Hello,

Our university workshop teaches soft robotics. We would like a combustion-powered soft jumping robot with pneumatic legs that students can run and repair themselves. It carries its own gas and power, and jumps from a hard laboratory floor without a tether. We expect to need five a year.

It should jump at least 0.6 m. Before a jump it must be able to lean by at least 5 degrees toward a chosen side, with at least three sides to choose from. It may come down any way up and must survive that. We hope for 50 jumps from one body. When a body wears out, two students with hand tools should be able to move the costly equipment to a new one within half an hour.

Our storage crates take a robot that fits a 330 mm circle and is 145 mm high at rest. Please keep it under 1.1 kg, so that a student can lift it out with one hand.

One filling of gas should give two jumps. Our safety rules allow no gas store on the robot to be filled above 7 bar. Our chargers take 7.4 V lithium packs. The electrical draw should stay within 8 W, and a charge should last at least five minutes at that draw.

People stand behind a screen while it runs. When the operator lets go of the remote control, gas supply and spark must stop within half a second, even if the controller has hung. Without power, no pressure may stay in the legs or in the combustion chamber.

This is laboratory equipment of the middle price class. We can pay for good bought components, but not for expensive tooling. How you make the parts, and where you buy the rest, is up to you.

Kind regards,
The teaching workshop

# The design

**What the jump and the landing ask**

I design for 0.76 m, to keep a quarter in hand over the 0.6 m asked. At 970 g that is 0.970 x 9.81 x 0.76 = 7.2 J, and a take-off speed of 3.9 m/s. The same 7.2 J comes back in the landing, on the bottom, on one leg or on the top. The body must therefore be soft where it meets the floor and stiff where it carries equipment.

**A chamber that turns inside out**

A piston is the obvious way to push off. With about 63 mm of stroke, some 20 mm for piston and seals, 56 mm of equipment above it, and a guard with room to bend, the stack passes 150 mm. The crate allows 145. A sliding rod would also be bent by a slanting landing.

Two nested domes store the stroke better. The upper one is 194 mm across and 51 mm high. A rubber shell lies inside it, 1 mm under the roof, and turns out by about 88 mm when the charge fires. Its tread starts 24.9 mm above the floor, so it pushes for 88 - 24.9 = 63 mm from level. A lean takes 13 to 21 mm of that. The mean net force is 7.2 J / 0.063 m = 114 N.

The shell is polyurethane rubber of 80 Shore A with a 3 mm wall. At the 1 bar that I allow for ignition, a hemisphere of 90 mm radius bears 0.1 x 90 / (2 x 3) = 1.5 MPa, and about 2 once it has stretched thinner. Taken as a plain tube it would be 3 MPa. The rubber's strength is about 20 MPa, but I estimate that the shell balloons at 1.4 bar, so the charge must not grow.

Its rim turns up in a tapered lip, bonded to a 19 degree flare in the dome. The gas pushes with about 2,500 N on the shell, and the bond has some 93 cm2, so it bears 0.27 MPa in shear. Neither the bond's strength nor the 1 bar is shown yet: both have to be measured before release, the pressure from behind a screen.

**Three legs to aim it**

Three legs at 120 degrees, used singly or in pairs, give six directions. A fourth would add a valve, a tube and weight for directions that nobody asked for. Their centres lie 124 mm out, which leaves 1 mm between leg and dome at the rim and gives a 300 mm circle.

Each leg holds a small rubber shell that rolls out by 66 mm and puts its foot 30 mm below the rim. One leg then tips the body about the dome's far edge by atan(30 / 221) = 7.7 degrees. Two legs tip it about the third by atan(30 / 212) = 8.1 degrees. A tilt sensor on the board, set to zero while the robot stands level, lets the controller stop a lean earlier.

One leg has to lift 9.5 N x 97 / 221 = 4.2 N. The pump gives 0.5 bar. At 0.3 bar, less about 0.1 bar to roll the rubber, 8 cm2 of working area gives some 16 N. There are no bearings or gears: the rubber is guide, seal and return spring.

**Stiff seat, soft rim**

An all-rubber dome would bulge under the equipment, since 1 bar on the 100 mm seat is 785 N. An all-rigid one would meet the floor with a hard edge. So a nylon frame thins in seven steps to 1.2 mm, and its outer part is cut into 18 tapering fingers that stop short of the rim. Rubber of 60 Shore A is cast over it.

Each arm has a nylon spine that ends just past the guard's screw. From there 26 mm of rubber carries the leg, so a leg that lands first can give way.

**Holding the equipment**

All equipment sits in one core module. Screws into the seat are the first thought, but a 5 mm insert with 0.6 mm of relief leaves 0.4 mm of the 6 mm roof over burning gas. I use a sheet of mushroom-head fastener instead.

In a fall on the top I estimate 1,070 N. The core is about 374 g of the 970, so it pulls with 413 N. The sheet has 38.4 cm2 at 18 N/cm2, which holds 691 N. Three flats keep it away from the arms' roots, whose bending would peel it.

A lattice guard of nylon, 3.5 mm thick and 4.5 mm at the crown, stands over the core on three limbs. In a fall on the top it takes 7.2 J at 1,070 N, and so bends by about 2 x 7.2 / 1,070 = 0.0135 m. The arms under it reach 33 mm from the seat to the guard's screws and are 5 mm thick at the root. Their nylon would break before they gave more than 2 x 48 x 33 x 33 / (3 x 1,700 x 5) = 4 mm. Together that is about 18 mm. A guard 76.5 mm high would leave slightly under 10 mm over the butane knob, and the fall would strike a fuel store. This one is 88.5 mm high and leaves 21 mm. That helps only while the arms hold. Each takes a third of the blow, 357 N, and its nylon is 11 mm wide. Without help from the dome its root would bear 357 x 33 x 6 / (11 x 5 x 5) = 257 MPa, far over nylon's 48.

**Gas and spark**

I start from 50 ml of oxygen and 24 ml of butane vapour per jump, to be tuned by test. A 20 ml steel cartridge filled to 6.2 bar, emptied through a regulator at 1 bar, gives 20 x 5.2 = 104 ml: two charges. Filling to the permitted 7 bar would give 120 ml, still two. The 3.3 g butane cell lasts far longer.

Each gas valve has a sintered flame arrestor in its outlet. Exhaust and leg valves are open to the air at rest, so a dead robot vents itself. Two steel electrodes in ceramic tubes leave a 3 mm spark gap.

**Power and the stop**

Six valves at 0.5 W, a pump at 1.2 W, an igniter at 3.5 W and 0.2 W of logic make 7.9 W. A 180 mAh pack holds 1.33 Wh, which is 10 minutes at 8 W.

The remote's signal retriggers a timer that alone holds on the transistor feeding every drive. The controller has no way to it. The drives are dead 0.2 s after the key is let go. A pull-out link also arms oxygen, butane and igniter.

**Passages, tubes and wires**

Most gas runs in channels inside the core housing, 3 mm wide, and 1.5 mm for butane so that little vapour waits there. The fuel stem and both spark sockets plug in as the core is pressed down. Only three leg tubes, 3.2 mm outside, cross from core to body. Keyed plugs of different families keep battery and igniter apart.

**Making five a year**

Steel moulds can't pay at this number. Frame, leg crowns, cleaning cap and guard are printed in nylon powder; the frame is open below so that powder falls out. The skin and the lower shells are cast in printed moulds.

The core housing is printed in tough resin, because its channels can be flushed clean, and its sealing bores are then reamed. The deck for battery and igniter is printed in resin too. Treads are laser-cut from rubber sheet, the bar that holds the valves from aluminium, and the battery's pad from foam. Electrodes are bent from wire. Valves, pump, regulator, gas stores, igniter and fittings are bought.

**Assembly and service**

The skin is cast over frame and crowns, then inserts, ceramics, electrodes and fittings go in, and the lower shells are bonded. The core is finished and tried on the bench, and pressed on while a cup backs the seat from below. Guard, leg tubes and, last, the filled oxygen store follow.

To change a body, the store, tubes and guard come off, and a flat blade in a notch under the housing levers the core free. Students can mend the core with hand tools: two screws free the valves, and the pump's silicone bed can be cut. The rubber shells are bonded, so a torn one costs a new body.

**Check against the brief**

- Jump of 0.6 m: to be tested, above all from a lean, where the push is shorter. A full two-leg lean leaves 42 mm, and 114 N x 0.042 m = 4.8 J gives only 0.50 m, a miss. So the controller must allow a jump only from a lean on one leg, stopped at 5.5 degrees by the tilt sensor: that leaves 63 - 97 x tan 5.5 = 54 mm and gives 0.65 m, or 0.61 m with 65 g more on board. The gas pushes hardest early, and a lean loses that part, so even this may miss. The doses are a starting point, but a bigger charge could balloon the shell: if the height falls short, the robot must lose weight or the shell gain stroke.
- Lean of 5 degrees, three sides: met by geometry, 7.7 degrees at least, six sides; 5.5 degrees and three sides for a jump of 0.6 m.
- 330 mm circle and 145 mm height: met, 300 and 139.5 mm.
- Under 1.1 kg: met as drawn, 970 g. The changes named below may add some 65 g, a guess until the frame's thickness is worked out; with more, the jump from a lean falls under 0.6 m.
- Store under 7 bar: met, 6.2 bar for oxygen, and about 1.1 bar for butane at 20 degrees.
- Two jumps a filling: to be tested. The volume leaves only 4 ml of oxygen to spare, and the doses may change; filling to 7 bar would add 16 ml.
- 7.4 V, 8 W, five minutes: met at 7.4 V, with 7.9 W for everything at once, and 10 minutes. A fresh pack gives 8.4 V and the igniter then takes more, about 3.5 x 8.4 x 8.4 / (7.4 x 7.4) = 4.5 W, which makes 8.9 W in all, so the gas valves must be shut before the spark. That leaves 7.9 W.
- Stop in half a second: met by design, 0.2 s.
- No pressure without power: met by the valves' rest positions. The main shell rolls back with only about 0.01 bar to spare, an estimate to be tested.
- Landing any way up: missed. By the sum above the guard stays clear of the fuel store in a full fall only if the arms hold, which a test has to confirm. Taken alone they would break, and the fall could then strike the store. And in the worst landing on one leg the frame may reach 47 MPa, against nylon's 48. That leaves no margin for 50 jumps, so the frame must be thicker there, and heavier. How thick has to be worked out, since a wall that grows inward takes room from the shell. The sum must also cover a fall on the top, which puts 1,070 / 3 = 357 N on each arm.
- 50 jumps from a body: missed until the frame is thicker, and then to be tested.
- Core change in half an hour: to be timed.
- Middle price: not costed.

Another hazard stays open, besides a fall that strikes the fuel store. The chamber isn't purged, and about 87 ml of gas stays in it. After a misfire the only way to flush it is to pull the link and work the shell by hand, in the open, and nobody should handle a live charge: a seventh valve must first let the pump fill the chamber with air, and the exhaust empty it, several times by turns, from behind the screen. It draws 0.5 W more, so it must stay shut during the spark. Until it is there, safe handling after a misfire is missed. Its place, its channel and a flame arrestor toward the pump have to be worked out, for the bar's two posts leave no room beside the six valves.

Not yet in the model that follows:

- Air flushing, thicker frame, and the controller's rules for lean and spark: these hold up its release.

design.py (build123d, millimetres) builds the pieces and their assembly, and ends with product, the parts list, where each made piece names the folder of its shop programs. Its other words: bodies: what moves as one, the first standing still; joins: how the copies of a body hold; joints: a tree, each at 0 in the pose drawn; holds_by: the pair that keeps a setting, or hand, or load; cables: drawn only; order: each copy with the way it comes from, and how far; show: about six seconds of the product at work; flexes: a piece that bends as the hinge; slings: cloth or cord fast to two bodies; in_place: wound, tied or threaded where it sits; yearly: how many are made in a year; spec: the ratings, loads, sizes and flows of such a product; drives: what moves each axis; balances: it walks, flies, swims or balances. Part 1 of 2:

FILE: design.py
"""Untethered soft jumping robot: a combustion chamber between two nested domes, three pneumatic legs that lean it, a core module and a lattice shield."""

from copy import deepcopy
from functools import cache
from math import cos, radians, sin, tan

from build123d import *


# Body, core and shield are drawn with the right arm along +x, and stand turned by HEADING.
HEADING = 30
LEGS = {"right": 0, "left": 120, "front": 240}
GLUE = 0.1  # bond line
PRESS = 0.05  # a spark socket is so much tighter than its electrode
PLAY = 0.3  # round printed pilots and in pockets
SHEET_CORNER = 2

DOME_R, DOME_H = 97, 51
SEAT_R = DOME_R - DOME_H
LEG_AT, LEG_R, LEG_H = 124, 26, 48
BOSS_D = 21
ARM_W, ARM_H, WEB_T = 13, 9, 6
ARM_ROUND, ARM_UNDER_ROUND, NECK_BLEND, WEB_BLEND = 1.5, 1, 3, 2
DOME_WALL, LEG_WALL = 4, 3
ROOF_EXTRA, RECESS_R, PLINTH_R = 2, 24, 50  # the wall thickens inward toward the arms' roots, and the seat stands proud over them
SCARF_ANGLE = 19  # the chamber flares along a tangent to take the lower shell's lip, so that the wall has no step
# Nine steps of stiffness: the rigid seat, seven ever thinner bands of frame, then rubber alone
BANDS, BAND_ANGLE = (3.0, 2.8, 2.5, 2.1, 1.7, 1.3, 1.0), 9
FINGERS, FINGER_ROOT, FINGER_TIP, FINGER_GAP = 18, 68, 92, 32  # the outer bands are cut into fingers that taper to a tenth of the rim, with a gap under each web
LEG_BANDS, BAND_SLOPE = ((2.0, 31), (1.5, 24), (1.0, 17)), 25  # a leg's crown: thickness, and where its edge aims on the axis
COVER, BOSS_COVER = 1, 1.5  # rubber over an arm's spine and over a leg's boss. The spine ends at the shield's screw: the leg hangs on rubber, and gives way in a landing
PAD_R, PAD_FLAT = 48, 30  # one sheet of mushroom-head fastener holds the core; it is cut back toward each arm, whose bending would peel it
PAD_T, PAD_SINK, SEAT_GAP = 2, 2, 0.5  # under a blow the core comes down on the seat before the sheet is crushed
FUEL_AT, FUEL_BOSS_D = (8.2, 10), 11  # the chamber's one port, for charge and exhaust
SPARK_AT, SPARK_PITCH, SPARK_BOSS_W = (0, -7), 18, 8
PILOT_H, PILOT_COLLAR = 6, 2  # the two bosses locate and clock the core, in collars that pass through the sheet
WIRE_D, WIRE_BEND, SPARK_GAP, WIRE_DOWN, WIRE_UP = 1.5, 2.25, 3, 20, 12  # electrodes
SLEEVE_D, SLEEVE_DOWN, SLEEVE_UP = 4, 17, 7  # their ceramic stands 7 clear of roof and boss: 30 of creepage against the gap of 3
WIRE_REACH = (SPARK_PITCH - SPARK_GAP) / 2
LEG_HEX, LEG_HEX_H, LEG_BARB_L = 13, 4, 7.5
FUEL_HEX, FUEL_HEX_H, FUEL_BORE = 8, 3, 2
INSERT_L, INSERT_WALL, INSERT_RELIEF, INSERT_BOSS_D = 5, 0.5, 0.6, 9  # brass inserts take every machine thread
KNURL_D = 4.6  # over the knurl of an M3 insert
GASKET_T, GASKET_FITTED = 0.6, 0.5  # every M5 port seals on a face gasket
BODY_GASKET_D, OXYGEN_GASKET_D = 9, 8  # on the body it reaches past the insert, and so seals the knurl too
SCREW_D = 4
SEAT_Z, PLINTH_Z = DOME_H, DOME_H - COVER
BOSS_TOP = SEAT_Z + PILOT_H
ROOF_Z, ROOF_R = DOME_H - DOME_WALL - ROOF_EXTRA, SEAT_R + ROOF_EXTRA

# Lower shells, polyurethane rubber of 80 Shore A, each in one piece with its crown: they lie nested in the upper ones and turn inside out under pressure
NEST_GAP, SHELL_WALL, SHELL_FLAT, SHELL_R = 1, 3, 49, 40.5
HOLLOW, HOLLOW_FLAT, HOLLOW_SLOPE = 14, 15, 60
CAP_D, CAP_FLANGE_D, CAP_FLANGE_T = 12, 20, 1.5
LEG_SHELL_R, LEG_SHELL_APEX, LEG_SHELL_H, LEG_SHELL_ROUND = 20, 46, 39, 4  # a half ellipsoid, flattened for the foot
LEG_ROOT_WALL, LEG_TOP_WALL = 1.3, 1  # the fold rolls into an ever thicker wall, which drives it back
LEG_RING_H = 5  # the wall stands on a solid ring that is too deep to turn over, so that a leg has no rest but the nested one
# Each rim turns up again in a tapered lip, which the pressure presses on its bond and the wall pulls in shear
LIP_BORE, LIP_H, LIP_TIP, LIP_FLOOR = 91.5, 15, 0.5, 6  # the main one tapers against the dome's flare: a scarf joint, nowhere thinner than the wall
LEG_LIP = (22.2, 24.4, 23, 10)  # bore, outside at root and tip, height
TREAD_T, SOLE_D, FOOT_D = 2, 30, 12  # treads under the crowns take the ground's wear
JUMP_STROKE, LEG_STROKE = 88, 66  # the shells are turned right out here, and go on only by stretching
SHELL_H = ROOF_Z - NEST_GAP
HOLLOW_Z = SHELL_H - HOLLOW
SOLE_Z, FOOT_Z = HOLLOW_Z - SHELL_WALL - GLUE - TREAD_T, LEG_SHELL_H - LEG_TOP_WALL - GLUE - TREAD_T

# Shield, from the underside of its feet
SHIELD_H, SHIELD_T, SHIELD_FLAT = 88.5, 3.5, 30  # high enough to bend in a fall without striking the butane knob
CROWN_EXTRA = 1  # the wall thickens inward toward the crown, which takes a fall
SHOULDER_R, SHOULDER_ANGLE, LIMB_R, LIMB_ANGLE = 44, 45, 136, 77
BAY_R, BAY_FROM = 60.5, 36  # the edge between two limbs
LIMB_NECK, LIMB_END = (70, 21), (100, 16)
KNEE_W, KNEE_Z, ANKLE_W, ANKLE_Z = 37, 31, 26, 11
TOE_AT, TOE_W, TOE_FROM = 76.5, 12, 85
SCREW_AT, SCREW_HOLE = 83, 4.5
WINDOWS = (  # corner radius, corners; mirrored about each limb
    (1.2, ((4.8, 2.5), (18, 2.5), (18, 26))),
    (1.6, ((23.5, 2.5), (53, 2.5), (23.5, 34.5))),
    (1.4, ((36.5, 30), (55, 4.5), (56.5, 19))),
    (1.0, ((59.5, 18.5), (61, 5), (80, 12.5))),
)
LONG_WINDOW, SILL_Z = ((62.5, 0), (91, -10.5), (91, 10.5)), 38.5  # it ends on a level sill
HEAD_WAY = 7.6  # a scallop inside the sill lets the screw's head by
EYE_D, EYE_AT = 6.5, (31.5, 41.5)

# Core housing, from its underside
CORE_Z = SEAT_Z + 2 * PAD_T - PAD_SINK
BASE_R, BASE_T = 51, 4
FLOOR_T = 8  # between the walls
BASE_HOLE_D, BASE_HOLES = 3, ((20, -40), (-34, 0))
PRY_Y, PRY_W, PRY_H = 36, 10, 1.5  # a notch under the valve bar's left post, where a flat blade levers the core off its fastener
CORE_X, SIDE_T, SIDE_H, STEP_H, STEP_Y = 42, 4, 46, 34, (-6, 8)
FRONT_Y, FRONT_T, FRONT_H = -19, 4, 31
BANK_Y, BANK_H = (22, 34), 39  # the rear wall holds the channels
DUCT_D, DUCT_BEND, DUCT_Y, DUCT_LOW = 3, 2.5, 28, 5.8
BUTANE_DUCT_D = 1.5  # 0.1 ml of vapour between the cell's flow valve and the dosing valve holds 1% of a dose
GALLERY_Y = 21.5  # the gas valves and the exhaust valve meet the chamber's duct here
ARRESTOR_D, ARRESTOR_L, ARRESTOR_DEPTH, ARRESTOR_BORE = 3, 3, 7.2, 2.2  # one in each gas valve's outlet, so that the exhaust passes none
MANIFOLD_Y, MANIFOLD_H, OXYGEN_X = 2, 23, 20.5
TOWER_D, TOWER_H, SOCKET_D, SOCKET_L, SOCKET_GRIP = 12, 21, 7, 15, 0.2  # the spark sockets stand in the core, and plug on as it is pressed down
VALVE_L, VALVE_W, VALVE_H, VALVE_PITCH, VALVE_Z = 23.4, 7.9, 12.2, 8.2, 8
PORT_D, SPIGOT_D, SPIGOT_L, PORT_IN, PORT_OUT, VENT_Z = 3.2, 2.6, 4, 12, 19, 27  # the spigots float in their ports, and the O-rings centre them
SEAL_CORD, SEAL_GAP, SEAL_ROOM = 1.5, 1.2, 2  # every O-ring is squeezed by a fifth, and fills three quarters of its room at most
GLAND_L, SEAL_LEAD, DRILL_POINT = 2.4, 0.4, 118  # their bores are reamed, with a mouth wider than the ring
STEM_D, STEM_L, STEM_SEAL = 6, 5, 2.7  # plug-in stems of butane cell, regulator and fuel tube: bore, its depth, place of the O-ring
VALVE_SEAL_BORE, PORT_SEAL_BORE = 2.5, 3.5
GASES = ("oxygen", "butane")
VALVES = (*LEGS, "exhaust", *GASES)
VALVE_X = {name: (k - 2.5) * VALVE_PITCH for k, name in enumerate(VALVES)}
BAR_L, BAR_W, BAR_T, BAR_SCREW_X, BAR_Z = 66, 8, 2, 28.5, 15
LEG_OUTLETS = {"right": (26, 28.5), "left": (30, 35), "front": (22, 35)}
OUTLET_H = 41  # of the block that takes their inserts
BARB_THREAD, BARB_PITCH, BARB_THREAD_L, BARB_HEX, BARB_HEX_H, BARB_L = 3, 0.5, 3.5, 5, 2.5, 5.5  # M3 port
BARB_D, BARB_BORE, TUBE_D, TUBE_BORE = 2, 1.2, 3.2, 1.6
PUMP_D, PUMP_L, PUMP_MOTOR_L, PUMP_AT, NOZZLE_D, NOZZLE_L = 15, 36, 20, (-45, 11, 19), 3.6, 3.5
POCKET_X = -29  # the pump's pocket ends here
GAS_Y, GAS_Z = -32, 16
CARTRIDGE_D, CARTRIDGE_L, CARTRIDGE_X = 22, 88, 10  # 16 g cartridge, to the end of its neck
NECK_D, NECK_PITCH, NECK_L = 9.525, 1.058, 9  # 3/8-24 UNF
RING_X, RING_D = (-38, -28), 29
LINER_T, LINER_GAP, LINER_W = 1, 0.7, 8  # foam in the ring takes up what the threaded fittings stray
STUD_D, STUD_PITCH, STUD_L = 5, 0.8, 5
PIERCER_HEX, PIERCER_L, COCK_W, COCK_L, BALL_AT, ELBOW_L = 14, 18, 9.5, 13.5, 8.5, 11
SPINDLE_D, SPINDLE_L, COLLAR_D, COLLAR_T = 3, 2.5, 4, 1  # a collar keeps the cock's spindle from blowing out
NUT_HEX, NUT_L, NUT_SLEEVE_D = 8, 3.5, 7  # the elbow's swivel nut draws the oxygen store home; the store itself never turns
BED_W, BED_BACK, BED_H = 7, 4, 19  # the cock's square body slides into this corner, which keeps its handle up and takes the nut's torque
REGULATOR_AT, REGULATOR_D, REGULATOR_L = (29, -13), 19, 21
SADDLE_X, SADDLE_Y, SADDLE_H, SADDLE_PLAY = (29, 47), (-23.5, -2.5), 12, 0.2  # under the regulator
BRACKET_X, BRACKET_Y, BRACKET_Z = (37, 56), (-27, -19), (8, 22)  # the elbow's neck passes through it, which clocks the regulator and keeps it in its port
CHEEK_L, CHEEK_TIP, CHEEK_H = 6, 2.5, 18  # its cheek behind the elbow takes a blow on the cartridge's tail
# The butane cell lies level, and is pressed into the end of the rear wall. Its 5.7 ml of liquid stand 12 deep, 5 under the flow valve in its roof
CELL_X, CELL_Y, CELL_L, CELL_H, CELL_TOP, CELL_ROUND = 26.5, (12, 35), 25, 19, 51, 3
CELL_Z, CELL_PLAY, CELL_SHOULDER = 46, 0.2, 4  # its outlet stem; its free end slopes away under the shield
KNOB_AT, KNOB_D, KNOB_H, KNOB_RIBS, KNOB_COLLAR_H, KNOB_STEM_L = 7, 12, 4.5, 14, 0.5, 4
CRADLE_L, CRADLE_T, SHELF_L, SHELF_T, GUSSET_T, HOOD_W = 9, 2, 16, 3, 5, 4  # a shelf with two cheeks, one of which hooks over the cell
CLIP_Z, CLIP_BARB, CLIP_NOSE, CLIP_LEAD = (37, 45), 0.6, 4, 0.8  # the cheeks run on as two arms that snap behind its end, bent by 0.7%
BOARD_X, BOARD_Y, BOARD_Z, BOARD_T = (-37, 25), (-17, 17.5), 33, 1.6
POST_D, POSTS = 6, ((-33, -5), (-33, 14), (21, -5), (21, 14))
PILOT_D, PILOT_L, SCREW_CLEAR = 1.8, 6, 2.7  # for 2.2 mm thread-forming screws
LEAD_NOTCH = (0, 15)  # the valves' leads cross the rear wall here
DECK_X, DECK_Y, DECK_Z, DECK_T, DECK_WALL, DECK_SKIRT = (-37.5, 26), (-10, 22.3), 39.5, 2, 1.5, 3
SCREEN_X, SCREEN_TOP = (-14, 0), 56  # the deck's rear wall, between igniter and valves; from the second place it falls to the butane cell's socket
BATTERY, BATTERY_AT, POCKET_TOP = (35, 19, 11), (-20, 11), 49
BATTERY_LEADS_X, LEADS_W = -7, 5  # its leads leave through a notch in the pocket
FOAM_L, FOAM_T = 20, 1  # the pad leaves the deck's screw bare
# The igniter is one potted unit: oscillator in front, spark coil in the middle, capacitor behind. Each block: x, y, height
IGNITER_BLOCKS = (((0, 16), (-10, 3), 5.5), ((0, 24), (-2.5, 3), 5.5), ((5, 24), (12, 21), 9))
COIL_AT, COIL_D, COIL_L, FERRITE_D, FERRITE_L = (7, 7.5, 3.5), 11.5, 18, 9, 15
PATCH, PATCHES_AT = (12, 7, 2.5), ((8, -4), (12, 16.5))  # the igniter lifts off them, and bares a screw of the deck
KERB_Y, KERB_H = (14, 20), 4  # a kerb on the deck locates the capacitor's block
STRAP_W, STRAP_T = 6, 0.8
BOARD_TOP, DECK_TOP = BOARD_Z + BOARD_T, DECK_Z + DECK_T
IGNITER_Z = DECK_TOP + PATCH[2]
COCK_FROM = CARTRIDGE_X - NECK_L + PIERCER_L + GASKET_FITTED
COCK_X = COCK_FROM + BALL_AT
NUT_X = COCK_FROM + COCK_L + GASKET_FITTED
ELBOW_X = NUT_X + NUT_L
INLET_X = ELBOW_X + ELBOW_L / 2
ELBOW_REACH = REGULATOR_AT[1] - GAS_Y - REGULATOR_D / 2 + 1 - GASKET_FITTED
FUEL_STEM_Z = BOSS_TOP - CORE_Z + GASKET_FITTED + FUEL_HEX_H
FUEL_PORT_Z = FUEL_STEM_Z + SEAT_GAP
SOCKET_Z = BOSS_TOP - CORE_Z + SEAT_GAP

UP = (Align.CENTER, Align.CENTER, Align.MIN)
DOWN = (Align.CENTER, Align.CENTER, Align.MAX)


def block(x, y, z, mode=Mode.ADD):
    """A box between two values on each axis."""
    with Locations((min(x), min(y), min(z))):
        Box(*(abs(b - a) for a, b in (x, y, z)), align=Align.MIN, mode=mode)


def rod(start, way, d, length, mode=Mode.ADD):
    with Locations(Plane(start, z_dir=way)):
        Cylinder(d / 2, length, align=UP, mode=mode)


def port(mouth, way, d, depth, lead=0.4):
    """A hole with a lead-in."""
    rod(mouth, way, d, depth, Mode.SUBTRACT)
    with Locations(Plane(mouth, z_dir=way)):
        Cone(d / 2 + lead, d / 2, lead, align=UP, mode=Mode.SUBTRACT)


def insert_seat(mouth, way, thread):
    """A heat-set insert gets room for the melt under it."""
    port(mouth, way, thread + 2 * INSERT_WALL, INSERT_L + INSERT_RELIEF, 0.3)


def seal_bore(mouth, way, d, depth):
    """A reamed bore for an O-ring or a plug; it ends in the drill's point."""
    port(mouth, way, d, depth, SEAL_LEAD)
    with Locations(Plane(Vector(mouth) + Vector(way) * depth, z_dir=way)):
        Cone(d / 2, 0, d / 2 / tan(radians(DRILL_POINT / 2)), align=UP, mode=Mode.SUBTRACT)


def stem(shoulder, way):
    """A plug-in stem with the groove for its O-ring."""
    r, end, (near, far), groove = (STEM_D - PLAY) / 2, STEM_L - 0.2, (STEM_SEAL - SEAL_ROOM / 2, STEM_SEAL + SEAL_ROOM / 2), STEM_D / 2 - SEAL_GAP
    with BuildSketch(Plane(shoulder, x_dir=way, z_dir=(0, 1, 0))) as section:
        Polygon((0, 0), (end, 0), (end, r - 0.3), (end - 0.3, r), (far, r), (far, groove), (near, groove), (near, r), (0, r), align=None)
    revolve(section.sketch, Axis(shoulder, way))


def hexagon(z, flats, height):
    with BuildSketch(Plane.XY.offset(z)) as section:
        RegularPolygon(flats / 2, 6, major_radius=False)
    extrude(section.sketch, height)


def dome_section(height):
    """Half section of the dome's outside."""
    with BuildSketch(Plane.XZ) as section:
        with BuildLine():
            Polyline((SEAT_R + height, 0), (0, 0), (0, height), (SEAT_R, height))
            CenterArc((SEAT_R, 0), height, 0, 90)
        make_face()
    return section.sketch


def flare(z):
    """Radius of the chamber's flared mouth at that height."""
    return ROOF_R + ROOF_Z / cos(radians(SCARF_ANGLE)) - z * tan(radians(SCARF_ANGLE))


def chamber_section():
    """Half section of the chamber: the recess round the electrodes, roof, shoulder and flare."""
    with BuildSketch(Plane.XZ) as section:
        with BuildLine():
            shoulder = CenterArc((ROOF_R, 0), ROOF_Z, SCARF_ANGLE, 90 - SCARF_ANGLE)
            recess = (0, ROOF_Z + ROOF_EXTRA), (RECESS_R - ROOF_EXTRA, ROOF_Z + ROOF_EXTRA), (RECESS_R, ROOF_Z)
            Polyline(shoulder @ 0, (flare(0), 0), (0, 0), *recess, shoulder @ 1)
        make_face()
    return section.sketch


def ellipsoid_section(radius, height, edge=0):
    """Half section of a half ellipsoid; an edge cuts it off square to the wall."""
    with BuildSketch(Plane.XZ) as section:
        with BuildLine():
            Bezier((radius, 0), (radius, height), (0, height), weights=[1, cos(radians(45)), 1])  # a true quarter ellipse
            Polyline((0, height), (0, 0), (radius, 0))
        make_face()
        if edge:
            Polygon((0, 0), (LEG_R, 0), (LEG_R, edge + LEG_R * tan(radians(BAND_SLOPE))), (0, edge), align=None, mode=Mode.SUBTRACT)
    return section.sketch


def leg_section(inset, edge=0):
    """Half section of what lies so far inside a leg's outer face."""
    return ellipsoid_section(LEG_R - inset, LEG_H - inset, edge)


def at_legs(part, mode=Mode.ADD):
    """A copy of its own at each leg."""
    add([Rot(0, 0, angle) * Pos(LEG_AT, 0, 0) * deepcopy(part) for angle in LEGS.values()], mode=mode)


def seat_bosses(play=0):
    """Outline of the fuel boss and the electrodes' boss."""
    with BuildSketch() as outline:
        with Locations(FUEL_AT):
            Circle(FUEL_BOSS_D / 2 + play)
        with Locations(SPARK_AT):
            SlotCenterToCenter(SPARK_PITCH, SPARK_BOSS_W + 2 * play)
    return outline.sketch


def pad_outline(play=0):
    """Outline of the fastener sheet or its pocket: a disc with three flats, open round the two bosses."""
    openings = seat_bosses(PILOT_COLLAR + 2 * PLAY - play)
    with BuildSketch() as outline:
        Circle(PAD_R + play)
        RegularPolygon(PAD_FLAT + play, len(LEGS), major_radius=False, rotation=180, mode=Mode.INTERSECT)
        fillet(outline.vertices(), SHEET_CORNER + play)
        add(openings, mode=Mode.SUBTRACT)
    return outline.sketch


SPARK_POINTS = [(SPARK_AT[0] + side * SPARK_PITCH / 2, SPARK_AT[1]) for side in (-1, 1)]


@cache
def body_outside():
    """Dome, arms, webs and legs as one solid."""
    with BuildPart() as leg:
        revolve(leg_section(0), Axis.Z)
        rod((0, 0, DOME_H), (0, 0, -1), BOSS_D, ARM_H + 1)
        block((SEAT_R - LEG_AT - 2, 0), (-ARM_W / 2, ARM_W / 2), (DOME_H - ARM_H, DOME_H))
        block((SEAT_R - LEG_AT, 0), (-WEB_T / 2, WEB_T / 2), (0, DOME_H - ARM_H))
        fillet(leg.edges().group_by(Axis.Z)[-1].sort_by(Axis.X)[1:], ARM_ROUND)
        fillet(leg.edges().filter_by(lambda edge: (edge @ 0.5).X > 0 and DOME_H - ARM_H < (edge @ 0.5).Z < LEG_H - 3), NECK_BLEND)
        fillet(leg.edges().filter_by(GeomType.BSPLINE).filter_by(lambda edge: abs(abs((edge @ 0.5).Y) - WEB_T / 2) < GLUE), WEB_BLEND)
        fillet(leg.edges().filter_by(Axis.X).filter_by(lambda edge: abs(edge.center().Y) > WEB_T / 2 + GLUE).group_by(Axis.Z)[0], ARM_UNDER_ROUND)
    with BuildPart() as body:
        revolve(dome_section(DOME_H), Axis.Z)
        at_legs(leg.part)
        rod((0, 0, PLINTH_Z), (0, 0, 1), 2 * PLINTH_R, CORE_Z - SEAT_GAP - PLINTH_Z)
        extrude(Plane.XY.offset(SEAT_Z) * pad_outline(PLAY), PILOT_H, mode=Mode.SUBTRACT)
        extrude(Plane.XY.offset(SEAT_Z) * seat_bosses(), PILOT_H)
        chamfer(body.edges().group_by(Axis.Z)[-1], 0.6)
    return body.part


def rebate(lip):
    """The tapered seat of a lip: the bond closes as the shell comes home, and is not wiped."""
    _, root, tip, height = lip
    Cone(root + GLUE, tip + GLUE, height + GLUE, align=UP)


@cache
def body_rooms():
    """The four chambers, each with the seat for its lower shell."""
    with BuildPart() as leg:
        revolve(leg_section(LEG_WALL), Axis.Z)
        rebate(LEG_LIP)
    with BuildPart() as rooms:
        revolve(chamber_section(), Axis.Z)
        at_legs(leg.part)
    return rooms.part


@cache
def leg_zone():
    """Where a leg's wall is rigid."""
    with BuildPart() as zone:
        for thickness, edge in LEG_BANDS:
            revolve(leg_section(LEG_WALL - thickness, edge), Axis.Z)
        rod((0, 0, DOME_H - BOSS_COVER), (0, 0, -1), BOSS_D - 2 * BOSS_COVER, ARM_H + 1)
        rod((0, 0, DOME_H - BOSS_COVER), (0, 0, 1), LEG_HEX - 0.4, 2 * BOSS_COVER)
    return zone.part


@cache
def rigid_zone():
    """Where the wall of dome and arms is rigid."""
    inner = DOME_H - DOME_WALL
    on = lambda radius, angle: (SEAT_R + radius * sin(radians(angle)), radius * cos(radians(angle)))
    with BuildPart() as spine:
        with BuildSketch(Plane.XY.offset(DOME_H - ARM_H + COVER)):
            with Locations(((SEAT_R + SCREW_AT) / 2, 0)):
                SlotCenterToCenter(SCREW_AT - SEAT_R, ARM_W - 2 * COVER)
        extrude(amount=ARM_H - 2 * COVER)
        fillet(spine.edges().group_by(Axis.Z)[-1], ARM_ROUND - COVER)
        rod((SCREW_AT, 0, DOME_H - COVER), (0, 0, 1), INSERT_BOSS_D, 2 * COVER)
    with BuildPart() as zone:
        with BuildSketch(Plane.XZ):
            with BuildLine():
                corner = (0, inner + BANDS[0])
                Polyline((SEAT_R, 0), (0, 0), corner)
                for k, thickness in enumerate(BANDS):
                    Line(corner, on(inner + thickness, k * BAND_ANGLE))
                    corner = CenterArc((SEAT_R, 0), inner + thickness, 90 - k * BAND_ANGLE, -BAND_ANGLE) @ 1
                Line(corner, (SEAT_R, 0))
            make_face()
            Rectangle(PLINTH_R + PLAY, DOME_H + 2 * PILOT_H, align=Align.MIN)
        revolve(axis=Axis.Z)
        with BuildSketch():
            with PolarLocations(0, FINGERS):
                Polygon((FINGER_ROOT, -1), (FINGER_TIP, -FINGER_GAP / 2), (FINGER_TIP, FINGER_GAP / 2), (FINGER_ROOT, 1), align=None)
        extrude(amount=DOME_H, mode=Mode.SUBTRACT)
        add([Rot(0, 0, angle) * deepcopy(spine.part) for angle in LEGS.values()])
    return zone.part


@cache
def body_wall():
    outside, rooms = body_outside(), body_rooms()
    with BuildPart() as wall:
        add(outside)
        add(rooms, mode=Mode.SUBTRACT)
    return wall.part


def make_body_frame():
    """The rigid seat with its stepped fingers and the arms' spines."""
    wall, zone = body_wall(), rigid_zone()
    with BuildPart() as frame:
        add(wall)
        add(zone, mode=Mode.INTERSECT)
        for angle in LEGS.values():
            insert_seat(Vector(SCREW_AT, 0, DOME_H).rotate(Axis.Z, angle), (0, 0, -1), SCREW_D)
        insert_seat((*FUEL_AT, BOSS_TOP), (0, 0, -1), STUD_D)
        rod((*FUEL_AT, BOSS_TOP), (0, 0, -1), DUCT_D + 1, 2 * PILOT_H, Mode.SUBTRACT)
        for point in SPARK_POINTS:
            port((*point, DOME_H - DOME_WALL), (0, 0, 1), SLEEVE_D + 2 * GLUE, 2 * PILOT_H)
    return frame.part


def make_leg_crown():
    """The rigid top of a leg, with the boss for its fitting."""
    zone = leg_zone()
    with BuildPart() as crown:
        add(zone)
        split(bisect_by=Plane.XY.offset(DOME_H), keep=Keep.BOTTOM)
        revolve(leg_section(LEG_WALL), Axis.Z, mode=Mode.SUBTRACT)
        insert_seat((0, 0, DOME_H), (0, 0, -1), STUD_D)
        rod((0, 0, DOME_H), (0, 0, -1), DUCT_D + 1, ARM_H, Mode.SUBTRACT)
    return crown.part


def make_body_skin():
    """The rubber that makes up the rest of the wall, and is all of it at the rims, in the webs and between spines and legs."""
    wall, zone, crown = body_wall(), rigid_zone(), leg_zone()
    with BuildPart() as skin:
        add(wall)
        add(zone, mode=Mode.SUBTRACT)
        at_legs(crown, Mode.SUBTRACT)
    return skin.part


def shell_section(inset):
    """Half section of what lies so far under the main lower shell's pressure face: hollow, crest and shoulder."""
    slope, rise = radians(HOLLOW_SLOPE), SHELL_H - SHELL_R
    dip = Vector(HOLLOW_FLAT, SHELL_H)
    crest = dip + Vector(sin(slope), -cos(slope)) * 2 * HOLLOW
    side = SHELL_FLAT + SHELL_R - inset
    with BuildSketch(Plane.XZ) as section:
        with BuildLine():
            Polyline((side, rise), (side, 0), (0, 0), (0, HOLLOW_Z - inset), (HOLLOW_FLAT, HOLLOW_Z - inset))
            CenterArc(dip, HOLLOW + inset, -90, HOLLOW_SLOPE)
            CenterArc(crest, HOLLOW - inset, 90, HOLLOW_SLOPE)
            Line((crest.X, SHELL_H - inset), (SHELL_FLAT, SHELL_H - inset))
            CenterArc((SHELL_FLAT, rise), SHELL_R - inset, 0, 90)
        make_face()
    return section.sketch


def turned_lip(near, bore, floor, outline):
    """A shell's rim: a round-bottomed trough between two radii, over a floor, and outside it the lip, from its tip to its root."""
    bend = (bore - near) / 2
    with BuildSketch(Plane.XZ) as section:
        with BuildLine():
            Polyline((bore, floor + bend), *outline, (0, 0), (0, floor + bend), (near, floor + bend))
            CenterArc((near + bend, floor + bend), bend, 180, 180)
        make_face()
    revolve(section.sketch, Axis.Z)


def make_lower_shell():
    """The wall of the main actuator, which rolls through itself when the charge fires; the hollow in its crown takes the charge."""
    with BuildPart() as shell:
        revolve(shell_section(0), Axis.Z)
        tip = flare(LIP_H) - GLUE
        turned_lip(SHELL_FLAT + SHELL_R - PLAY, LIP_BORE, LIP_FLOOR, [(tip - LIP_TIP, LIP_H), (tip, LIP_H), (flare(0) - GLUE, 0)])
        revolve(shell_section(SHELL_WALL), Axis.Z, mode=Mode.SUBTRACT)
        Cylinder(CAP_D / 2 + GLUE, SHELL_H, align=UP, mode=Mode.SUBTRACT)
    return shell.part


def make_sole():
    """The tread under the main shell's crown."""
    with BuildPart() as sole:
        with BuildSketch():
            Circle(SOLE_D / 2)
            Circle(CAP_D / 2 + GLUE, mode=Mode.SUBTRACT)
        extrude(amount=TREAD_T)
    return sole.part


def make_cleaning_cap():
    """Closes the cleaning hole for good, from inside, so that the pressure seats it."""
    with BuildPart() as cap:
        Cylinder(CAP_D / 2, SHELL_WALL + TREAD_T - PLAY, align=DOWN)
        chamfer(cap.edges().sort_by(Axis.Z)[0], 0.5)
        Cylinder(CAP_FLANGE_D / 2, CAP_FLANGE_T, align=UP)
    return cap.part


def leg_cup(side=0, top=0):
    """What lies so far under the pressure face of a leg's lower shell, at its side and at its top."""
    with BuildPart() as cup:
        revolve(ellipsoid_section(LEG_SHELL_R - side, LEG_SHELL_APEX - top), Axis.Z)
        split(bisect_by=Plane.XY.offset(LEG_SHELL_H - top), keep=Keep.BOTTOM)
        fillet(cup.edges().sort_by(Axis.Z)[-1], LEG_SHELL_ROUND - top)
    return cup.part


def make_leg_shell():
    """The lower shell of a leg: a tapered wall on a solid ring. Air rolls it inside out, and it rolls back by itself."""
    outside, room = leg_cup(), leg_cup(LEG_ROOT_WALL, LEG_TOP_WALL)
    bore, root, tip, height = LEG_LIP
    with BuildPart() as shell:
        add(outside)
        turned_lip(LEG_SHELL_R - PLAY, bore, LEG_RING_H, [(bore, height), (tip, height), (root, 0)])
        add(room, mode=Mode.SUBTRACT)
    return shell.part


def make_foot():
    """The tread under a leg shell's crown."""
    with BuildPart() as foot:
        with BuildSketch():
            Circle(FOOT_D / 2)
        extrude(amount=TREAD_T)
    return foot.part


def shield_section(inset, drop=0):
    """Half section of what lies so far inside the shield's outer face: crown, shoulder, limb and the bend into the foot."""
    out = lambda angle: Vector(sin(radians(angle)), cos(radians(angle)))
    top = SHIELD_H - drop
    shoulder = Vector(SHIELD_FLAT, top - SHOULDER_R)
    limb = shoulder + out(SHOULDER_ANGLE) * (SHOULDER_R - LIMB_R)
    ankle = limb + out(LIMB_ANGLE) * LIMB_R
    bend_r = ankle.Y / (1 + cos(radians(LIMB_ANGLE)))
    bend = ankle - out(LIMB_ANGLE) * bend_r
    with BuildSketch(Plane.XZ) as section:
        with BuildLine():
            Polyline((bend.X, inset), (0, inset), (0, top - inset), (SHIELD_FLAT, top - inset))
            CenterArc(shoulder, SHOULDER_R - inset, 90, -SHOULDER_ANGLE)
            CenterArc(limb, LIMB_R - inset, 90 - SHOULDER_ANGLE, SHOULDER_ANGLE - LIMB_ANGLE)
            CenterArc(bend, bend_r - inset, 90 - LIMB_ANGLE, LIMB_ANGLE - 180)
        make_face()
    return section.sketch


def make_shield():
    """A springy lattice dome on three limbs with inward-turned feet."""
    flip = lambda points: [(x, -y) for x, y in points][::-1]
    polar = lambda radius, angle: Vector(radius, 0).rotate(Axis.Z, angle)
    with BuildSketch() as limb:
        with BuildLine():
            edge = CenterArc((0, 0), BAY_R, 60, BAY_FROM - 60)
            TangentArc(edge @ 1, LIMB_NECK, tangent=edge % 1)
            Polyline(LIMB_NECK, LIMB_END, (LIMB_END[0], 0), (0, 0), polar(BAY_R, 60))
        make_face()
        for radius, corners in WINDOWS:
            with BuildSketch(mode=Mode.SUBTRACT) as window:
                Polygon(*corners, align=None)
                fillet(window.vertices(), radius)
        with Locations(EYE_AT):
            Circle(EYE_D / 2, mode=Mode.SUBTRACT)
        mirror(about=Plane.XZ)
    with BuildSketch() as plan:
        with PolarLocations(0, 3):
            add(limb.sketch)
    with BuildPart() as long_window:
        with BuildSketch(Plane.XY.offset(SILL_Z)) as window:
            Polygon(*LONG_WINDOW, align=None)
            fillet(window.vertices(), 1.3)
        extrude(amount=SHIELD_H)
        fillet(long_window.edges().group_by(Axis.Z)[0], 1.2)
    with BuildPart() as trim:
        with BuildSketch(Plane.YZ.offset(TOE_AT - 10)):
            side = [(ANKLE_W / 2, 0), (KNEE_W, 0), (KNEE_W, KNEE_Z + 4), (KNEE_W / 2 + 1.2, KNEE_Z + 4), (ANKLE_W / 2, ANKLE_Z)]
            Polygon(*side, align=None)
            mirror(about=Plane.YZ)
        extrude(amount=LIMB_END[0] - TOE_AT + 10)
        with BuildSketch():
            toe = [(0, KNEE_W), (TOE_FROM, KNEE_W), (TOE_FROM, ANKLE_W / 2), (TOE_AT, TOE_W / 2)]
            Polygon(*flip(toe)[::-1], *toe[::-1], align=None)
        extrude(amount=SHIELD_T + 1)
    with BuildPart() as shield:
        revolve(shield_section(0), Axis.Z)
        revolve(shield_section(SHIELD_T, CROWN_EXTRA), Axis.Z, mode=Mode.SUBTRACT)
        Cylinder(TOE_AT - 5, SHIELD_T, align=UP, mode=Mode.SUBTRACT)
        extrude(plan.sketch, SHIELD_H + 1, both=True, mode=Mode.INTERSECT)
        with PolarLocations(0, 3):
            add(long_window.part, mode=Mode.SUBTRACT)
            add(trim.part, mode=Mode.SUBTRACT)
        with PolarLocations(SCREW_AT, 3):
            Cylinder(SCREW_HOLE / 2, SHIELD_T, align=UP, mode=Mode.SUBTRACT)
            with Locations((0, 0, ANKLE_Z)):
                Cylinder(HEAD_WAY / 2, SILL_Z, align=UP, mode=Mode.SUBTRACT)
    return shield.part


def duct(*points, d=DUCT_D):
    """A channel with round bends."""
    with BuildLine() as path:
        FilletPolyline(*points, radius=DUCT_BEND) if len(points) > 2 else Line(*points)
    with BuildSketch(Plane(points[0], z_dir=Vector(points[1]) - Vector(points[0]))) as bore:
        Circle(d / 2)
    sweep(bore.sketch, Wire(path.edges()), mode=Mode.SUBTRACT)


# The bores that O-rings seal in: mouth, way, diameter, depth
SEAL_BORES = [
    *[((x, BANK_Y[1], z), (0, -1, 0), SPIGOT_D + 2 * SEAL_GAP, GLAND_L) for x in VALVE_X.values() for z in (PORT_IN, PORT_OUT)],
    ((PUMP_AT[0] + PUMP_L, *PUMP_AT[1:]), (1, 0, 0), NOZZLE_D + 2 * SEAL_GAP, GLAND_L),
    ((CELL_X, DUCT_Y, CELL_Z), (-1, 0, 0), STEM_D, STEM_L),
    ((*REGULATOR_AT, GAS_Z), (-1, 0, 0), STEM_D, STEM_L),
    ((*FUEL_AT, FUEL_PORT_Z), (0, 0, 1), STEM_D, STEM_L),
]
ARRESTOR_BORES = [((VALVE_X[gas], BANK_Y[1], PORT_OUT), (0, -1, 0), ARRESTOR_D, ARRESTOR_DEPTH) for gas in GASES]


def cell_cradle():
    """Shelf, gusset, cheeks and snap arms for the butane cell."""
    middle, half, floor = sum(CELL_Y) / 2, (CELL_Y[1] - CELL_Y[0]) / 2 + CELL_PLAY, CELL_TOP - CELL_H
    outer, end, under, hood = half + CRADLE_T, CELL_L + CELL_PLAY, floor - SHELF_T, CELL_TOP + CELL_PLAY
    barb = half - CELL_PLAY - CLIP_BARB
    with BuildPart() as cradle:
        block((0, SHELF_L), (-outer, outer), (under, floor))
        with BuildSketch(Plane.XZ):
            Polygon((0, BASE_T), (GUSSET_T, BASE_T), (SHELF_L, under), (0, under), align=None)
        extrude(amount=-GUSSET_T)
        for side in (-1, 1):
            block((0, CRADLE_L), (side * half, side * outer), (floor, CLIP_Z[1]))
        with BuildSketch(Plane.XY.offset(CLIP_Z[0])):
            Polygon((0, half), (end, half), (end, barb), (end + 1, barb), (end + CLIP_NOSE, half + CLIP_LEAD), (end + CLIP_NOSE, outer), (0, outer), align=None)
            mirror(about=Plane.XZ)
        extrude(amount=CLIP_Z[1] - CLIP_Z[0])
        block((0, CRADLE_L), (-half, -outer), (floor, hood))
        block((0, CRADLE_L), (HOOD_W - half, -outer), (hood, hood + CRADLE_T))
    return Pos(CELL_X, middle, 0) * cradle.part

def make_core_housing():
    """Round base, walls, the cartridge's ring, and the channels that join pump, fuel, valves and outlets."""
    pump_x, pump_y, pump_z = PUMP_AT
    pump_end, (front, rear), x = pump_x + PUMP_L, BANK_Y, VALVE_X
    (gas_x, gas_y), cradle = REGULATOR_AT, cell_cradle()
    with BuildPart() as housing:
        Cylinder(BASE_R, BASE_T, align=UP)
        block((-CORE_X, CELL_X), BANK_Y, (0, BANK_H))
        block((-CORE_X, gas_x), (FRONT_Y, FRONT_Y + FRONT_T), (0, FRONT_H))
        block((-CORE_X, OXYGEN_X), (FRONT_Y, front), (0, FLOOR_T))
        with BuildSketch(Plane.YZ.offset(-CORE_X)):
            Polygon((FRONT_Y, 0), (rear, 0), (rear, SIDE_H), (STEP_Y[1], SIDE_H), (STEP_Y[0], STEP_H), (FRONT_Y, STEP_H), align=None)
        extrude(amount=SIDE_T)
        block((-CORE_X, POCKET_X), (BOARD_Y[1] + 0.5, rear), (pump_z, OUTLET_H))
        # Pump pocket, its cradle and socket, the gas manifold, the spark sockets' towers and the regulator's pillar
        block((POCKET_X, pump_end), (pump_y - 6, front), (0, pump_z - 5))
        block((-CORE_X, POCKET_X), (pump_y - PUMP_D / 2 - 2, front), (0, pump_z + PUMP_D / 2 + 2))
        block((pump_end, 0), (pump_y - 6, front), (0, pump_z + 6))
        block((0, CELL_X), (MANIFOLD_Y, front), (0, MANIFOLD_H))
        block((OXYGEN_X - 3.5, OXYGEN_X + 4), (FRONT_Y, front), (0, MANIFOLD_H))
        block((OXYGEN_X, gas_x), (FRONT_Y, gas_y + 7), (0, MANIFOLD_H))
        for point in SPARK_POINTS:
            rod((*point, 0), (0, 0, 1), TOWER_D, TOWER_H)
        # The regulator's saddle, the elbow's bracket and the cock's bed
        block(SADDLE_X, SADDLE_Y, (0, SADDLE_H))
        (near, far), (face, back), cheek = BRACKET_X, BRACKET_Y, ELBOW_X + ELBOW_L + SADDLE_PLAY
        with BuildSketch(Plane.XY.offset(BRACKET_Z[0])):
            Polygon((near, back), (near, face), (cheek, face), (cheek, face - CHEEK_L), (cheek + CHEEK_TIP, face - CHEEK_L), (far, face), (SADDLE_X[1], back), align=None)
        extrude(amount=CHEEK_H - BRACKET_Z[0])
        block((near, cheek), (face, SADDLE_Y[0] + 0.5), BRACKET_Z)
        block((near, SADDLE_X[1]), (face, back), (0, BRACKET_Z[0]))
        flank, floor = GAS_Y + COCK_W / 2 + SADDLE_PLAY, GAS_Z - COCK_W / 2 - SADDLE_PLAY
        with BuildPart(mode=Mode.PRIVATE) as bed:
            with BuildSketch(Plane.YZ.offset(COCK_FROM + 1)):
                Polygon((flank - BED_W, 0), (FRONT_Y, 0), (FRONT_Y, floor), (flank + BED_BACK, BED_H), (flank, BED_H), (flank, floor), (flank - BED_W, floor), align=None)
            extrude(amount=COCK_L - 2)
            chamfer(bed.edges().group_by(Axis.X)[0].filter_by(lambda edge: edge.center().Y < flank + GLUE and floor - GLUE < edge.center().Z < BED_H - GLUE), 0.8)
        add(bed.part)
        rod((gas_x, gas_y, GAS_Z), (1, 0, 0), REGULATOR_D + SADDLE_PLAY, far - gas_x, Mode.SUBTRACT)
        port((INLET_X, face, GAS_Z), (0, 1, 0), OXYGEN_GASKET_D + PLAY, gas_y - face)
        # The butane cell's socket and cradle, and the posts of the valves' bar and of the board
        block((LEAD_NOTCH[1], CELL_X), BANK_Y, (BANK_H, CELL_TOP))
        add(cradle)
        for side in (-1, 1):
            block((side * (BAR_SCREW_X - 3), side * (BAR_SCREW_X + 3)), (rear, rear + VALVE_H), (0, BAR_Z + BAR_W / 2))
        for point in POSTS:
            rod((*point, BASE_T), (0, 0, 1), POST_D, BOARD_Z - BASE_T)
        block((-CORE_X, POSTS[0][0]), (POSTS[0][1] - 1.5, POSTS[0][1] + 1.5), (0, FRONT_H))
        ring_l = RING_X[1] - RING_X[0]
        rod((RING_X[0], GAS_Y, GAS_Z), (1, 0, 0), RING_D, ring_l)
        block(RING_X, (GAS_Y - 7, FRONT_Y), (0, GAS_Z))
        port((RING_X[0], GAS_Y, GAS_Z), (1, 0, 0), CARTRIDGE_D + 2 * LINER_GAP, ring_l, 0.5)
        rod((RING_X[1], GAS_Y, GAS_Z), (1, 0, 0), CARTRIDGE_D + 2 * LINER_GAP, -RING_X[1], Mode.SUBTRACT)
        # Underside: the blade's notch, and pockets for the fastener sheet, the seat's bosses, the fuel tube's hexagon and the spark sockets
        block((-BAR_SCREW_X - PRY_W / 2, -BAR_SCREW_X + PRY_W / 2), (PRY_Y, BASE_R), (0, PRY_H), Mode.SUBTRACT)
        extrude(pad_outline(PLAY), PAD_SINK, mode=Mode.SUBTRACT)
        extrude(seat_bosses(PLAY), SOCKET_Z, mode=Mode.SUBTRACT)
        port((*FUEL_AT, 0), (0, 0, 1), FUEL_BOSS_D + 2 * PLAY, FUEL_PORT_Z, 0.6)
        for point in SPARK_POINTS:
            port((*point, SOCKET_Z), (0, 0, 1), SOCKET_D - SOCKET_GRIP, SOCKET_L)
            rod((*point, 0), (0, 0, 1), DUCT_D, TOWER_H, Mode.SUBTRACT)
        for point in BASE_HOLES:
            rod((*point, 0), (0, 0, 1), BASE_HOLE_D, FLOOR_T + 1, Mode.SUBTRACT)
        port((-CORE_X, pump_y, pump_z), (1, 0, 0), PUMP_D + PLAY, pump_end + CORE_X, 0.5)
        block((-CORE_X, POCKET_X), (pump_y - PUMP_D / 2 - 3, pump_y - 3), (FLOOR_T, pump_z - 2), Mode.SUBTRACT)
        block(LEAD_NOTCH, BANK_Y, (BOARD_Z - 1, BANK_H), Mode.SUBTRACT)
        for point in POSTS:
            port((*point, BOARD_Z), (0, 0, -1), PILOT_D, PILOT_L, 0.3)
        for side in (-1, 1):
            port((side * BAR_SCREW_X, rear + VALVE_H, BAR_Z), (0, -1, 0), PILOT_D, PILOT_L + 3, 0.3)
        # Channels. Air: from the pump along the inlets of the three leg valves
        nozzle = pump_end + NOZZLE_L
        duct((nozzle, pump_y, pump_z), (nozzle + 3, pump_y, pump_z), (nozzle + 3, pump_y, PORT_IN), (nozzle + 3, DUCT_Y, PORT_IN), (x["right"] - 2, DUCT_Y, PORT_IN))
        # From each leg valve to its outlet in the side wall
        for leg, (y, z) in LEG_OUTLETS.items():
            lane = max(y, front + 3.5)
            jog = [(POCKET_X + 1, lane, z), (POCKET_X - 5, y, z)] if lane != y else []
            duct((x[leg], DUCT_Y, PORT_OUT - 2), (x[leg], DUCT_Y, PORT_OUT + 3), (x[leg], lane, z), *jog, (-CORE_X, y, z))
        # Oxygen and butane to their valves; the gallery from these and the exhaust valve to the fuel tube; exhaust
        duct((gas_x - STEM_L, gas_y, GAS_Z), (OXYGEN_X, gas_y, GAS_Z), (OXYGEN_X, 0, GAS_Z), (OXYGEN_X, front - 10, PORT_IN), (x["oxygen"], front, PORT_IN), (x["oxygen"], DUCT_Y + 1, PORT_IN))
        fall, lane = LEAD_NOTCH[1] + 3, (x["oxygen"] + x["butane"]) / 2
        butane = (CELL_X - STEM_L + 0.5, CELL_Z), (fall, CELL_Z), (fall, PORT_OUT + 8), (lane, PORT_OUT + 4), (lane, PORT_OUT - 2.5), (x["butane"], PORT_IN)
        duct(*[(along, DUCT_Y + 0.2, z) for along, z in butane], d=BUTANE_DUCT_D)
        duct((x["exhaust"], DUCT_Y + 1, PORT_OUT), (x["exhaust"], GALLERY_Y, PORT_OUT), (x["butane"] + 2, GALLERY_Y, PORT_OUT))
        for gas in GASES:
            rod((x[gas], rear, PORT_OUT), (0, -1, 0), ARRESTOR_BORE, rear - GALLERY_Y, Mode.SUBTRACT)
        duct((*FUEL_AT, FUEL_PORT_Z + STEM_L), (*FUEL_AT, PORT_OUT), (FUEL_AT[0], GALLERY_Y, PORT_OUT), d=DUCT_D - PLAY)
        duct((x["exhaust"], DUCT_Y, PORT_IN + 2), (x["exhaust"], DUCT_Y, DUCT_LOW), (x["exhaust"], rear, DUCT_LOW))
        # Ports
        for bore in (*SEAL_BORES, *ARRESTOR_BORES):
            seal_bore(*bore)
        for name, along in x.items():
            for z in (PORT_IN,) if name in GASES else (PORT_IN, PORT_OUT):  # a gas valve's outlet is its arrestor's bore
                rod((along, rear, z), (0, -1, 0), PORT_D, rear - DUCT_Y, Mode.SUBTRACT)
        rod((pump_end, pump_y, pump_z), (1, 0, 0), NOZZLE_D + PLAY, NOZZLE_L, Mode.SUBTRACT)
        for y, z in LEG_OUTLETS.values():  # resin doesn't melt: these inserts are set in epoxy, on a ledge
            port((-CORE_X, y, z), (1, 0, 0), KNURL_D + GLUE, INSERT_L, 0.3)
            rod((-CORE_X, y, z), (1, 0, 0), BARB_THREAD + PLAY, INSERT_L + INSERT_RELIEF, Mode.SUBTRACT)
    return housing.part


def make_deck():
    """A tray over the board: the battery lies between its walls and the housing's side wall, the igniter beside it."""
    (left, right), (front, rear), (x, y) = DECK_X, DECK_Y, BATTERY_AT
    end, half, socket = x + BATTERY[0] / 2 + PLAY, BATTERY[1] / 2 + PLAY, LEAD_NOTCH[1] - PLAY
    with BuildPart() as deck:
        block(DECK_X, DECK_Y, (DECK_Z, DECK_TOP))
        fillet(deck.edges().filter_by(Axis.Z).group_by(Axis.X)[-1], DECK_WALL)
        block((SCREEN_X[0], socket), (rear, BANK_Y[1]), (DECK_Z, DECK_TOP))
        block((left, x + STRAP_W), (front, front + DECK_WALL), (DECK_Z - DECK_SKIRT, DECK_Z))
        block((left, left + DECK_WALL), (front, POSTS[1][1]), (DECK_Z - DECK_SKIRT, DECK_Z))
        for point in POSTS:
            rod((*point, BOARD_TOP), (0, 0, 1), POST_D + 0.6, DECK_Z - BOARD_TOP)
        # The battery's pocket
        block((left, end), (y - half, y - half - DECK_WALL), (DECK_TOP, POCKET_TOP))
        block((BATTERY_LEADS_X - LEADS_W / 2, end), (y - half, y - half - DECK_WALL), (DECK_TOP + 3, POCKET_TOP), Mode.SUBTRACT)
        block((left, end), (y + half, rear), (DECK_TOP, POCKET_TOP))
        block((end, end + DECK_WALL), (y - half / 2, rear), (DECK_TOP, POCKET_TOP))
        # The igniter's kerb
        (near, far), (_, back), _ = IGNITER_BLOCKS[-1]
        kerb = (DECK_TOP, DECK_TOP + KERB_H)
        block((near - PLAY - DECK_WALL, near - PLAY), (KERB_Y[0], back + PLAY + DECK_WALL), kerb)
        block((near - PLAY, socket), (back + PLAY, back + PLAY + DECK_WALL), kerb)
        block((far + PLAY, right), KERB_Y, kerb)
        # The rear wall and its return
        with BuildSketch(Plane.XZ.offset(-BANK_Y[1])):
            Polygon((SCREEN_X[0], DECK_TOP), (socket, DECK_TOP), (socket, CELL_TOP), (SCREEN_X[1], SCREEN_TOP), (SCREEN_X[0], SCREEN_TOP), align=None)
        extrude(amount=DECK_WALL)
        with BuildSketch(Plane.YZ.offset(SCREEN_X[0])):
            Polygon((rear, DECK_TOP), (BANK_Y[1] - DECK_WALL, DECK_TOP), (BANK_Y[1] - DECK_WALL, SCREEN_TOP), (rear, POCKET_TOP), align=None)
        extrude(amount=DECK_WALL)
        # It passes the outlets' block and the butane cell's socket
        block((left, POCKET_X + PLAY), (BOARD_Y[1], rear), (DECK_Z, POCKET_TOP), Mode.SUBTRACT)
        block((socket, right), (BANK_Y[0] - PLAY, rear), (DECK_Z, DECK_TOP), Mode.SUBTRACT)
        for point in POSTS:
            rod((*point, BOARD_TOP), (0, 0, 1), SCREW_CLEAR, 3, Mode.SUBTRACT)
            rod((*point, BOARD_TOP + 3), (0, 0, 1), 4.6, DECK_TOP - BOARD_TOP, Mode.SUBTRACT)
        for side in (-1, 1):
            with Locations((x, y + side * (BATTERY[1] / 2 + 1), DECK_Z)):
                Box(STRAP_W + 1, 2 + 2 * GLUE, POCKET_TOP - DECK_Z, align=UP, mode=Mode.SUBTRACT)
    return deck.part


def make_board():
    """Controller: an ATmega168 switches six valves, the pump and the igniter, whose supply a hold-to-run circuit cuts."""
    with BuildPart() as board:
        block(BOARD_X, BOARD_Y, (0, BOARD_T))
        with Locations(*POSTS):
            Cylinder(SCREW_CLEAR / 2, BOARD_T, align=UP, mode=Mode.SUBTRACT)
    return board.part


def make_valve_bar():
    """Keeps the six valves in their ports."""
    with BuildPart() as bar:
        with BuildSketch():
            RectangleRounded(BAR_L, BAR_W, SHEET_CORNER)
            with GridLocations(2 * BAR_SCREW_X, 1, 2, 1):
                Circle(SCREW_CLEAR / 2, mode=Mode.SUBTRACT)
        extrude(amount=BAR_T)
    return bar.part


def make_battery_pad():
    with BuildPart() as pad:
        with BuildSketch():
            RectangleRounded(FOAM_L, BATTERY[1], SHEET_CORNER)
        extrude(amount=FOAM_T)
    return pad.part


def make_electrode():
    """Stands in the seat, with its tip bent toward its twin; from the top of the boss."""
    with BuildPart() as wire:
        with BuildLine() as path:
            FilletPolyline((0, 0, WIRE_UP), (0, 0, -WIRE_DOWN), (WIRE_REACH, 0, -WIRE_DOWN), radius=WIRE_BEND)
        with BuildSketch(Plane.XY.offset(WIRE_UP)):
            Circle(WIRE_D / 2)
        sweep(path=Wire(path.edges()))
    return wire.part


# Bought parts


def make_fastener():
    with BuildPart() as sheet:
        extrude(pad_outline(), PAD_T)
    return sheet.part


def ring(outside, bore, height):
    with BuildPart() as part:
        Cylinder(outside / 2, height, align=UP)
        Cylinder(bore / 2, height, align=UP, mode=Mode.SUBTRACT)
    return part.part


def make_gasket(outside):
    """At its free thickness."""
    return ring(outside, STUD_D + GLUE, GASKET_T)


def make_insulator():
    return ring(SLEEVE_D, WIRE_D + GLUE, SLEEVE_DOWN + SLEEVE_UP)


def make_flame_arrestor():
    return ring(ARRESTOR_D, ARRESTOR_BORE, ARRESTOR_L)


def make_fuel_tube():
    """The open way between core and chamber, all of steel."""
    with BuildPart() as fitting:
        hexagon(0, FUEL_HEX, FUEL_HEX_H)
        Cylinder(STUD_D / 2, STUD_L, align=DOWN)
        chamfer(fitting.edges().sort_by(Axis.Z)[0], 0.3)
        stem((0, 0, FUEL_HEX_H), (0, 0, 1))
        rod((0, 0, -STUD_L), (0, 0, 1), FUEL_BORE, STUD_L + FUEL_HEX_H + STEM_L, Mode.SUBTRACT)
    return fitting.part


def make_igniter_fastener():
    with BuildPart() as patch:
        Box(*PATCH, align=UP)
    return patch.part


def make_cartridge_liner():
    with BuildPart() as liner:
        Cylinder(CARTRIDGE_D / 2 + LINER_GAP, LINER_W)
        Cylinder(CARTRIDGE_D / 2 + LINER_GAP - LINER_T, LINER_W, mode=Mode.SUBTRACT)
    return liner.part


def barb_fitting(thread, thread_l, flats, height, tail):
    with BuildPart() as fitting:
        hexagon(0, flats, height)
        Cone(flats / 2 + 2 * height, flats / 2, height, align=UP, mode=Mode.INTERSECT)
        Cylinder(thread / 2, thread_l, align=DOWN)
        chamfer(fitting.edges().sort_by(Axis.Z)[0], 0.3)
        with BuildSketch(Plane.XZ.shift_origin((0, 0, height))):
            Polygon((0, 0), (BARB_D / 2 - 0.1, 0), (BARB_D / 2 - 0.1, tail - 2.5), (BARB_D / 2 + 0.1, tail - 2.5), (TUBE_BORE / 2, tail), (0, tail), align=None)
        revolve(axis=Axis.Z)
        rod((0, 0, -thread_l), (0, 0, 1), BARB_BORE, thread_l + height + tail, Mode.SUBTRACT)
    return fitting.part


def make_leg_fitting():
    return barb_fitting(STUD_D, STUD_L, LEG_HEX, LEG_HEX_H, LEG_BARB_L)


def make_barb():
    return barb_fitting(BARB_THREAD, BARB_THREAD_L, BARB_HEX, BARB_HEX_H, BARB_L)


def tube(corners, radii):
    """A tube that runs straight over the barb at each end, and in arcs between them."""
    with BuildPart() as hose:
        with BuildLine() as path:
            FilletPolyline(*corners, radius=radii)
        with BuildSketch(Plane(corners[0], z_dir=Vector(corners[1]) - Vector(corners[0]))):
            Circle(TUBE_D / 2)
            Circle(TUBE_BORE / 2, mode=Mode.SUBTRACT)
        sweep(path=Wire(path.edges()))
    return hose.part


TUBE_WAYS = {  # run from the outlet, corners on the way, height over the leg, bend radii: each arches round the shield's limbs
    "right": (19, ((-58, 58, 81), (42, 64, 104)), 98, (12.5, 16, 85, 32)),
    "left": (22, (), 87, (15, 24)),
    "front": (19, (), 101, (12.5, 33)),
}


def make_leg_tube(leg):
    (y, z), (run, corners, height, radii) = LEG_OUTLETS[leg], TUBE_WAYS[leg]
    start, top = Vector(-CORE_X - BARB_HEX_H, y, CORE_Z + z), Vector(LEG_AT, 0, DOME_H + GASKET_FITTED + LEG_HEX_H).rotate(Axis.Z, LEGS[leg])
    return tube([start, start - (run, 0, 0), *corners, (top.X, top.Y, height), top], radii)


def make_valve(vented):
    """Stands on its two spigots, which point to -y. A leg's valve has a third port at the back; the gas and exhaust valves have none, or the charge would escape."""
    with BuildPart() as valve:
        block((-VALVE_W / 2, VALVE_W / 2), (0, VALVE_H), (0, VALVE_L))
        chamfer(valve.edges().filter_by(Axis.Z), 0.5)
        for z in (PORT_IN, PORT_OUT):
            rod((0, 0, z - VALVE_Z), (0, -1, 0), SPIGOT_D, SPIGOT_L)
        chamfer(valve.edges().group_by(Axis.Y)[0], 0.3)
        for z in (PORT_IN, PORT_OUT):
            rod((0, -SPIGOT_L, z - VALVE_Z), (0, 1, 0), BARB_BORE, 2 * SPIGOT_L, Mode.SUBTRACT)
        if vented:
            rod((0, VALVE_H, VENT_Z - VALVE_Z), (0, -1, 0), BARB_BORE, SPIGOT_L, Mode.SUBTRACT)
    return valve.part


def make_pump_motor():
    with BuildPart() as motor:
        rod((0, 0, 0), (1, 0, 0), PUMP_D, PUMP_MOTOR_L)
        fillet(motor.edges().sort_by(Axis.X)[0], 0.6)
    return motor.part


def make_pump_head():
    with BuildPart() as head:
        rod((PUMP_MOTOR_L, 0, 0), (1, 0, 0), PUMP_D, PUMP_L - PUMP_MOTOR_L)
        rod((PUMP_L, 0, 0), (1, 0, 0), NOZZLE_D, NOZZLE_L - 0.2)
        chamfer(head.edges().sort_by(Axis.X)[-1], 0.3)
        rod((PUMP_L + NOZZLE_L, 0, 0), (-1, 0, 0), 2, 2 * NOZZLE_L, Mode.SUBTRACT)
        rod((PUMP_L - 6, 0, PUMP_D / 2), (0, 0, -1), 2, NOZZLE_L, Mode.SUBTRACT)  # intake
    return head.part


def make_cartridge():
    """From the end of its neck."""
    r, shoulder = CARTRIDGE_D / 2, -NECK_L - 16
    with BuildPart() as cartridge:
        with BuildSketch():
            with BuildLine():
                Polyline((-CARTRIDGE_L, 0), (0, 0), (0, NECK_D / 2), (-NECK_L - 1, NECK_D / 2))
                Spline((-NECK_L - 1, NECK_D / 2), (shoulder, r), tangents=((-1, 0.5), (-1, 0)))
                Line((shoulder, r), (r - CARTRIDGE_L, r))
                CenterArc((r - CARTRIDGE_L, 0), r, 90, 90)
            make_face()
        revolve(axis=Axis.X)
        rod((0, 0, 0), (-1, 0, 0), BARB_BORE, NECK_L, Mode.SUBTRACT)
    return cartridge.part


def make_piercing_fitting():
    """From its mouth, along z."""
    with BuildPart() as fitting:
        hexagon(0, PIERCER_HEX, PIERCER_L - 4)
        rod((0, 0, 0), (0, 0, 1), COCK_W, PIERCER_L)
        rod((0, 0, PIERCER_L), (0, 0, 1), STUD_D, STUD_L)
        port((0, 0, 0), (0, 0, 1), NECK_D, NECK_L)
        rod((0, 0, 0), (0, 0, 1), BARB_BORE, PIERCER_L + STUD_L, Mode.SUBTRACT)
    return fitting.part
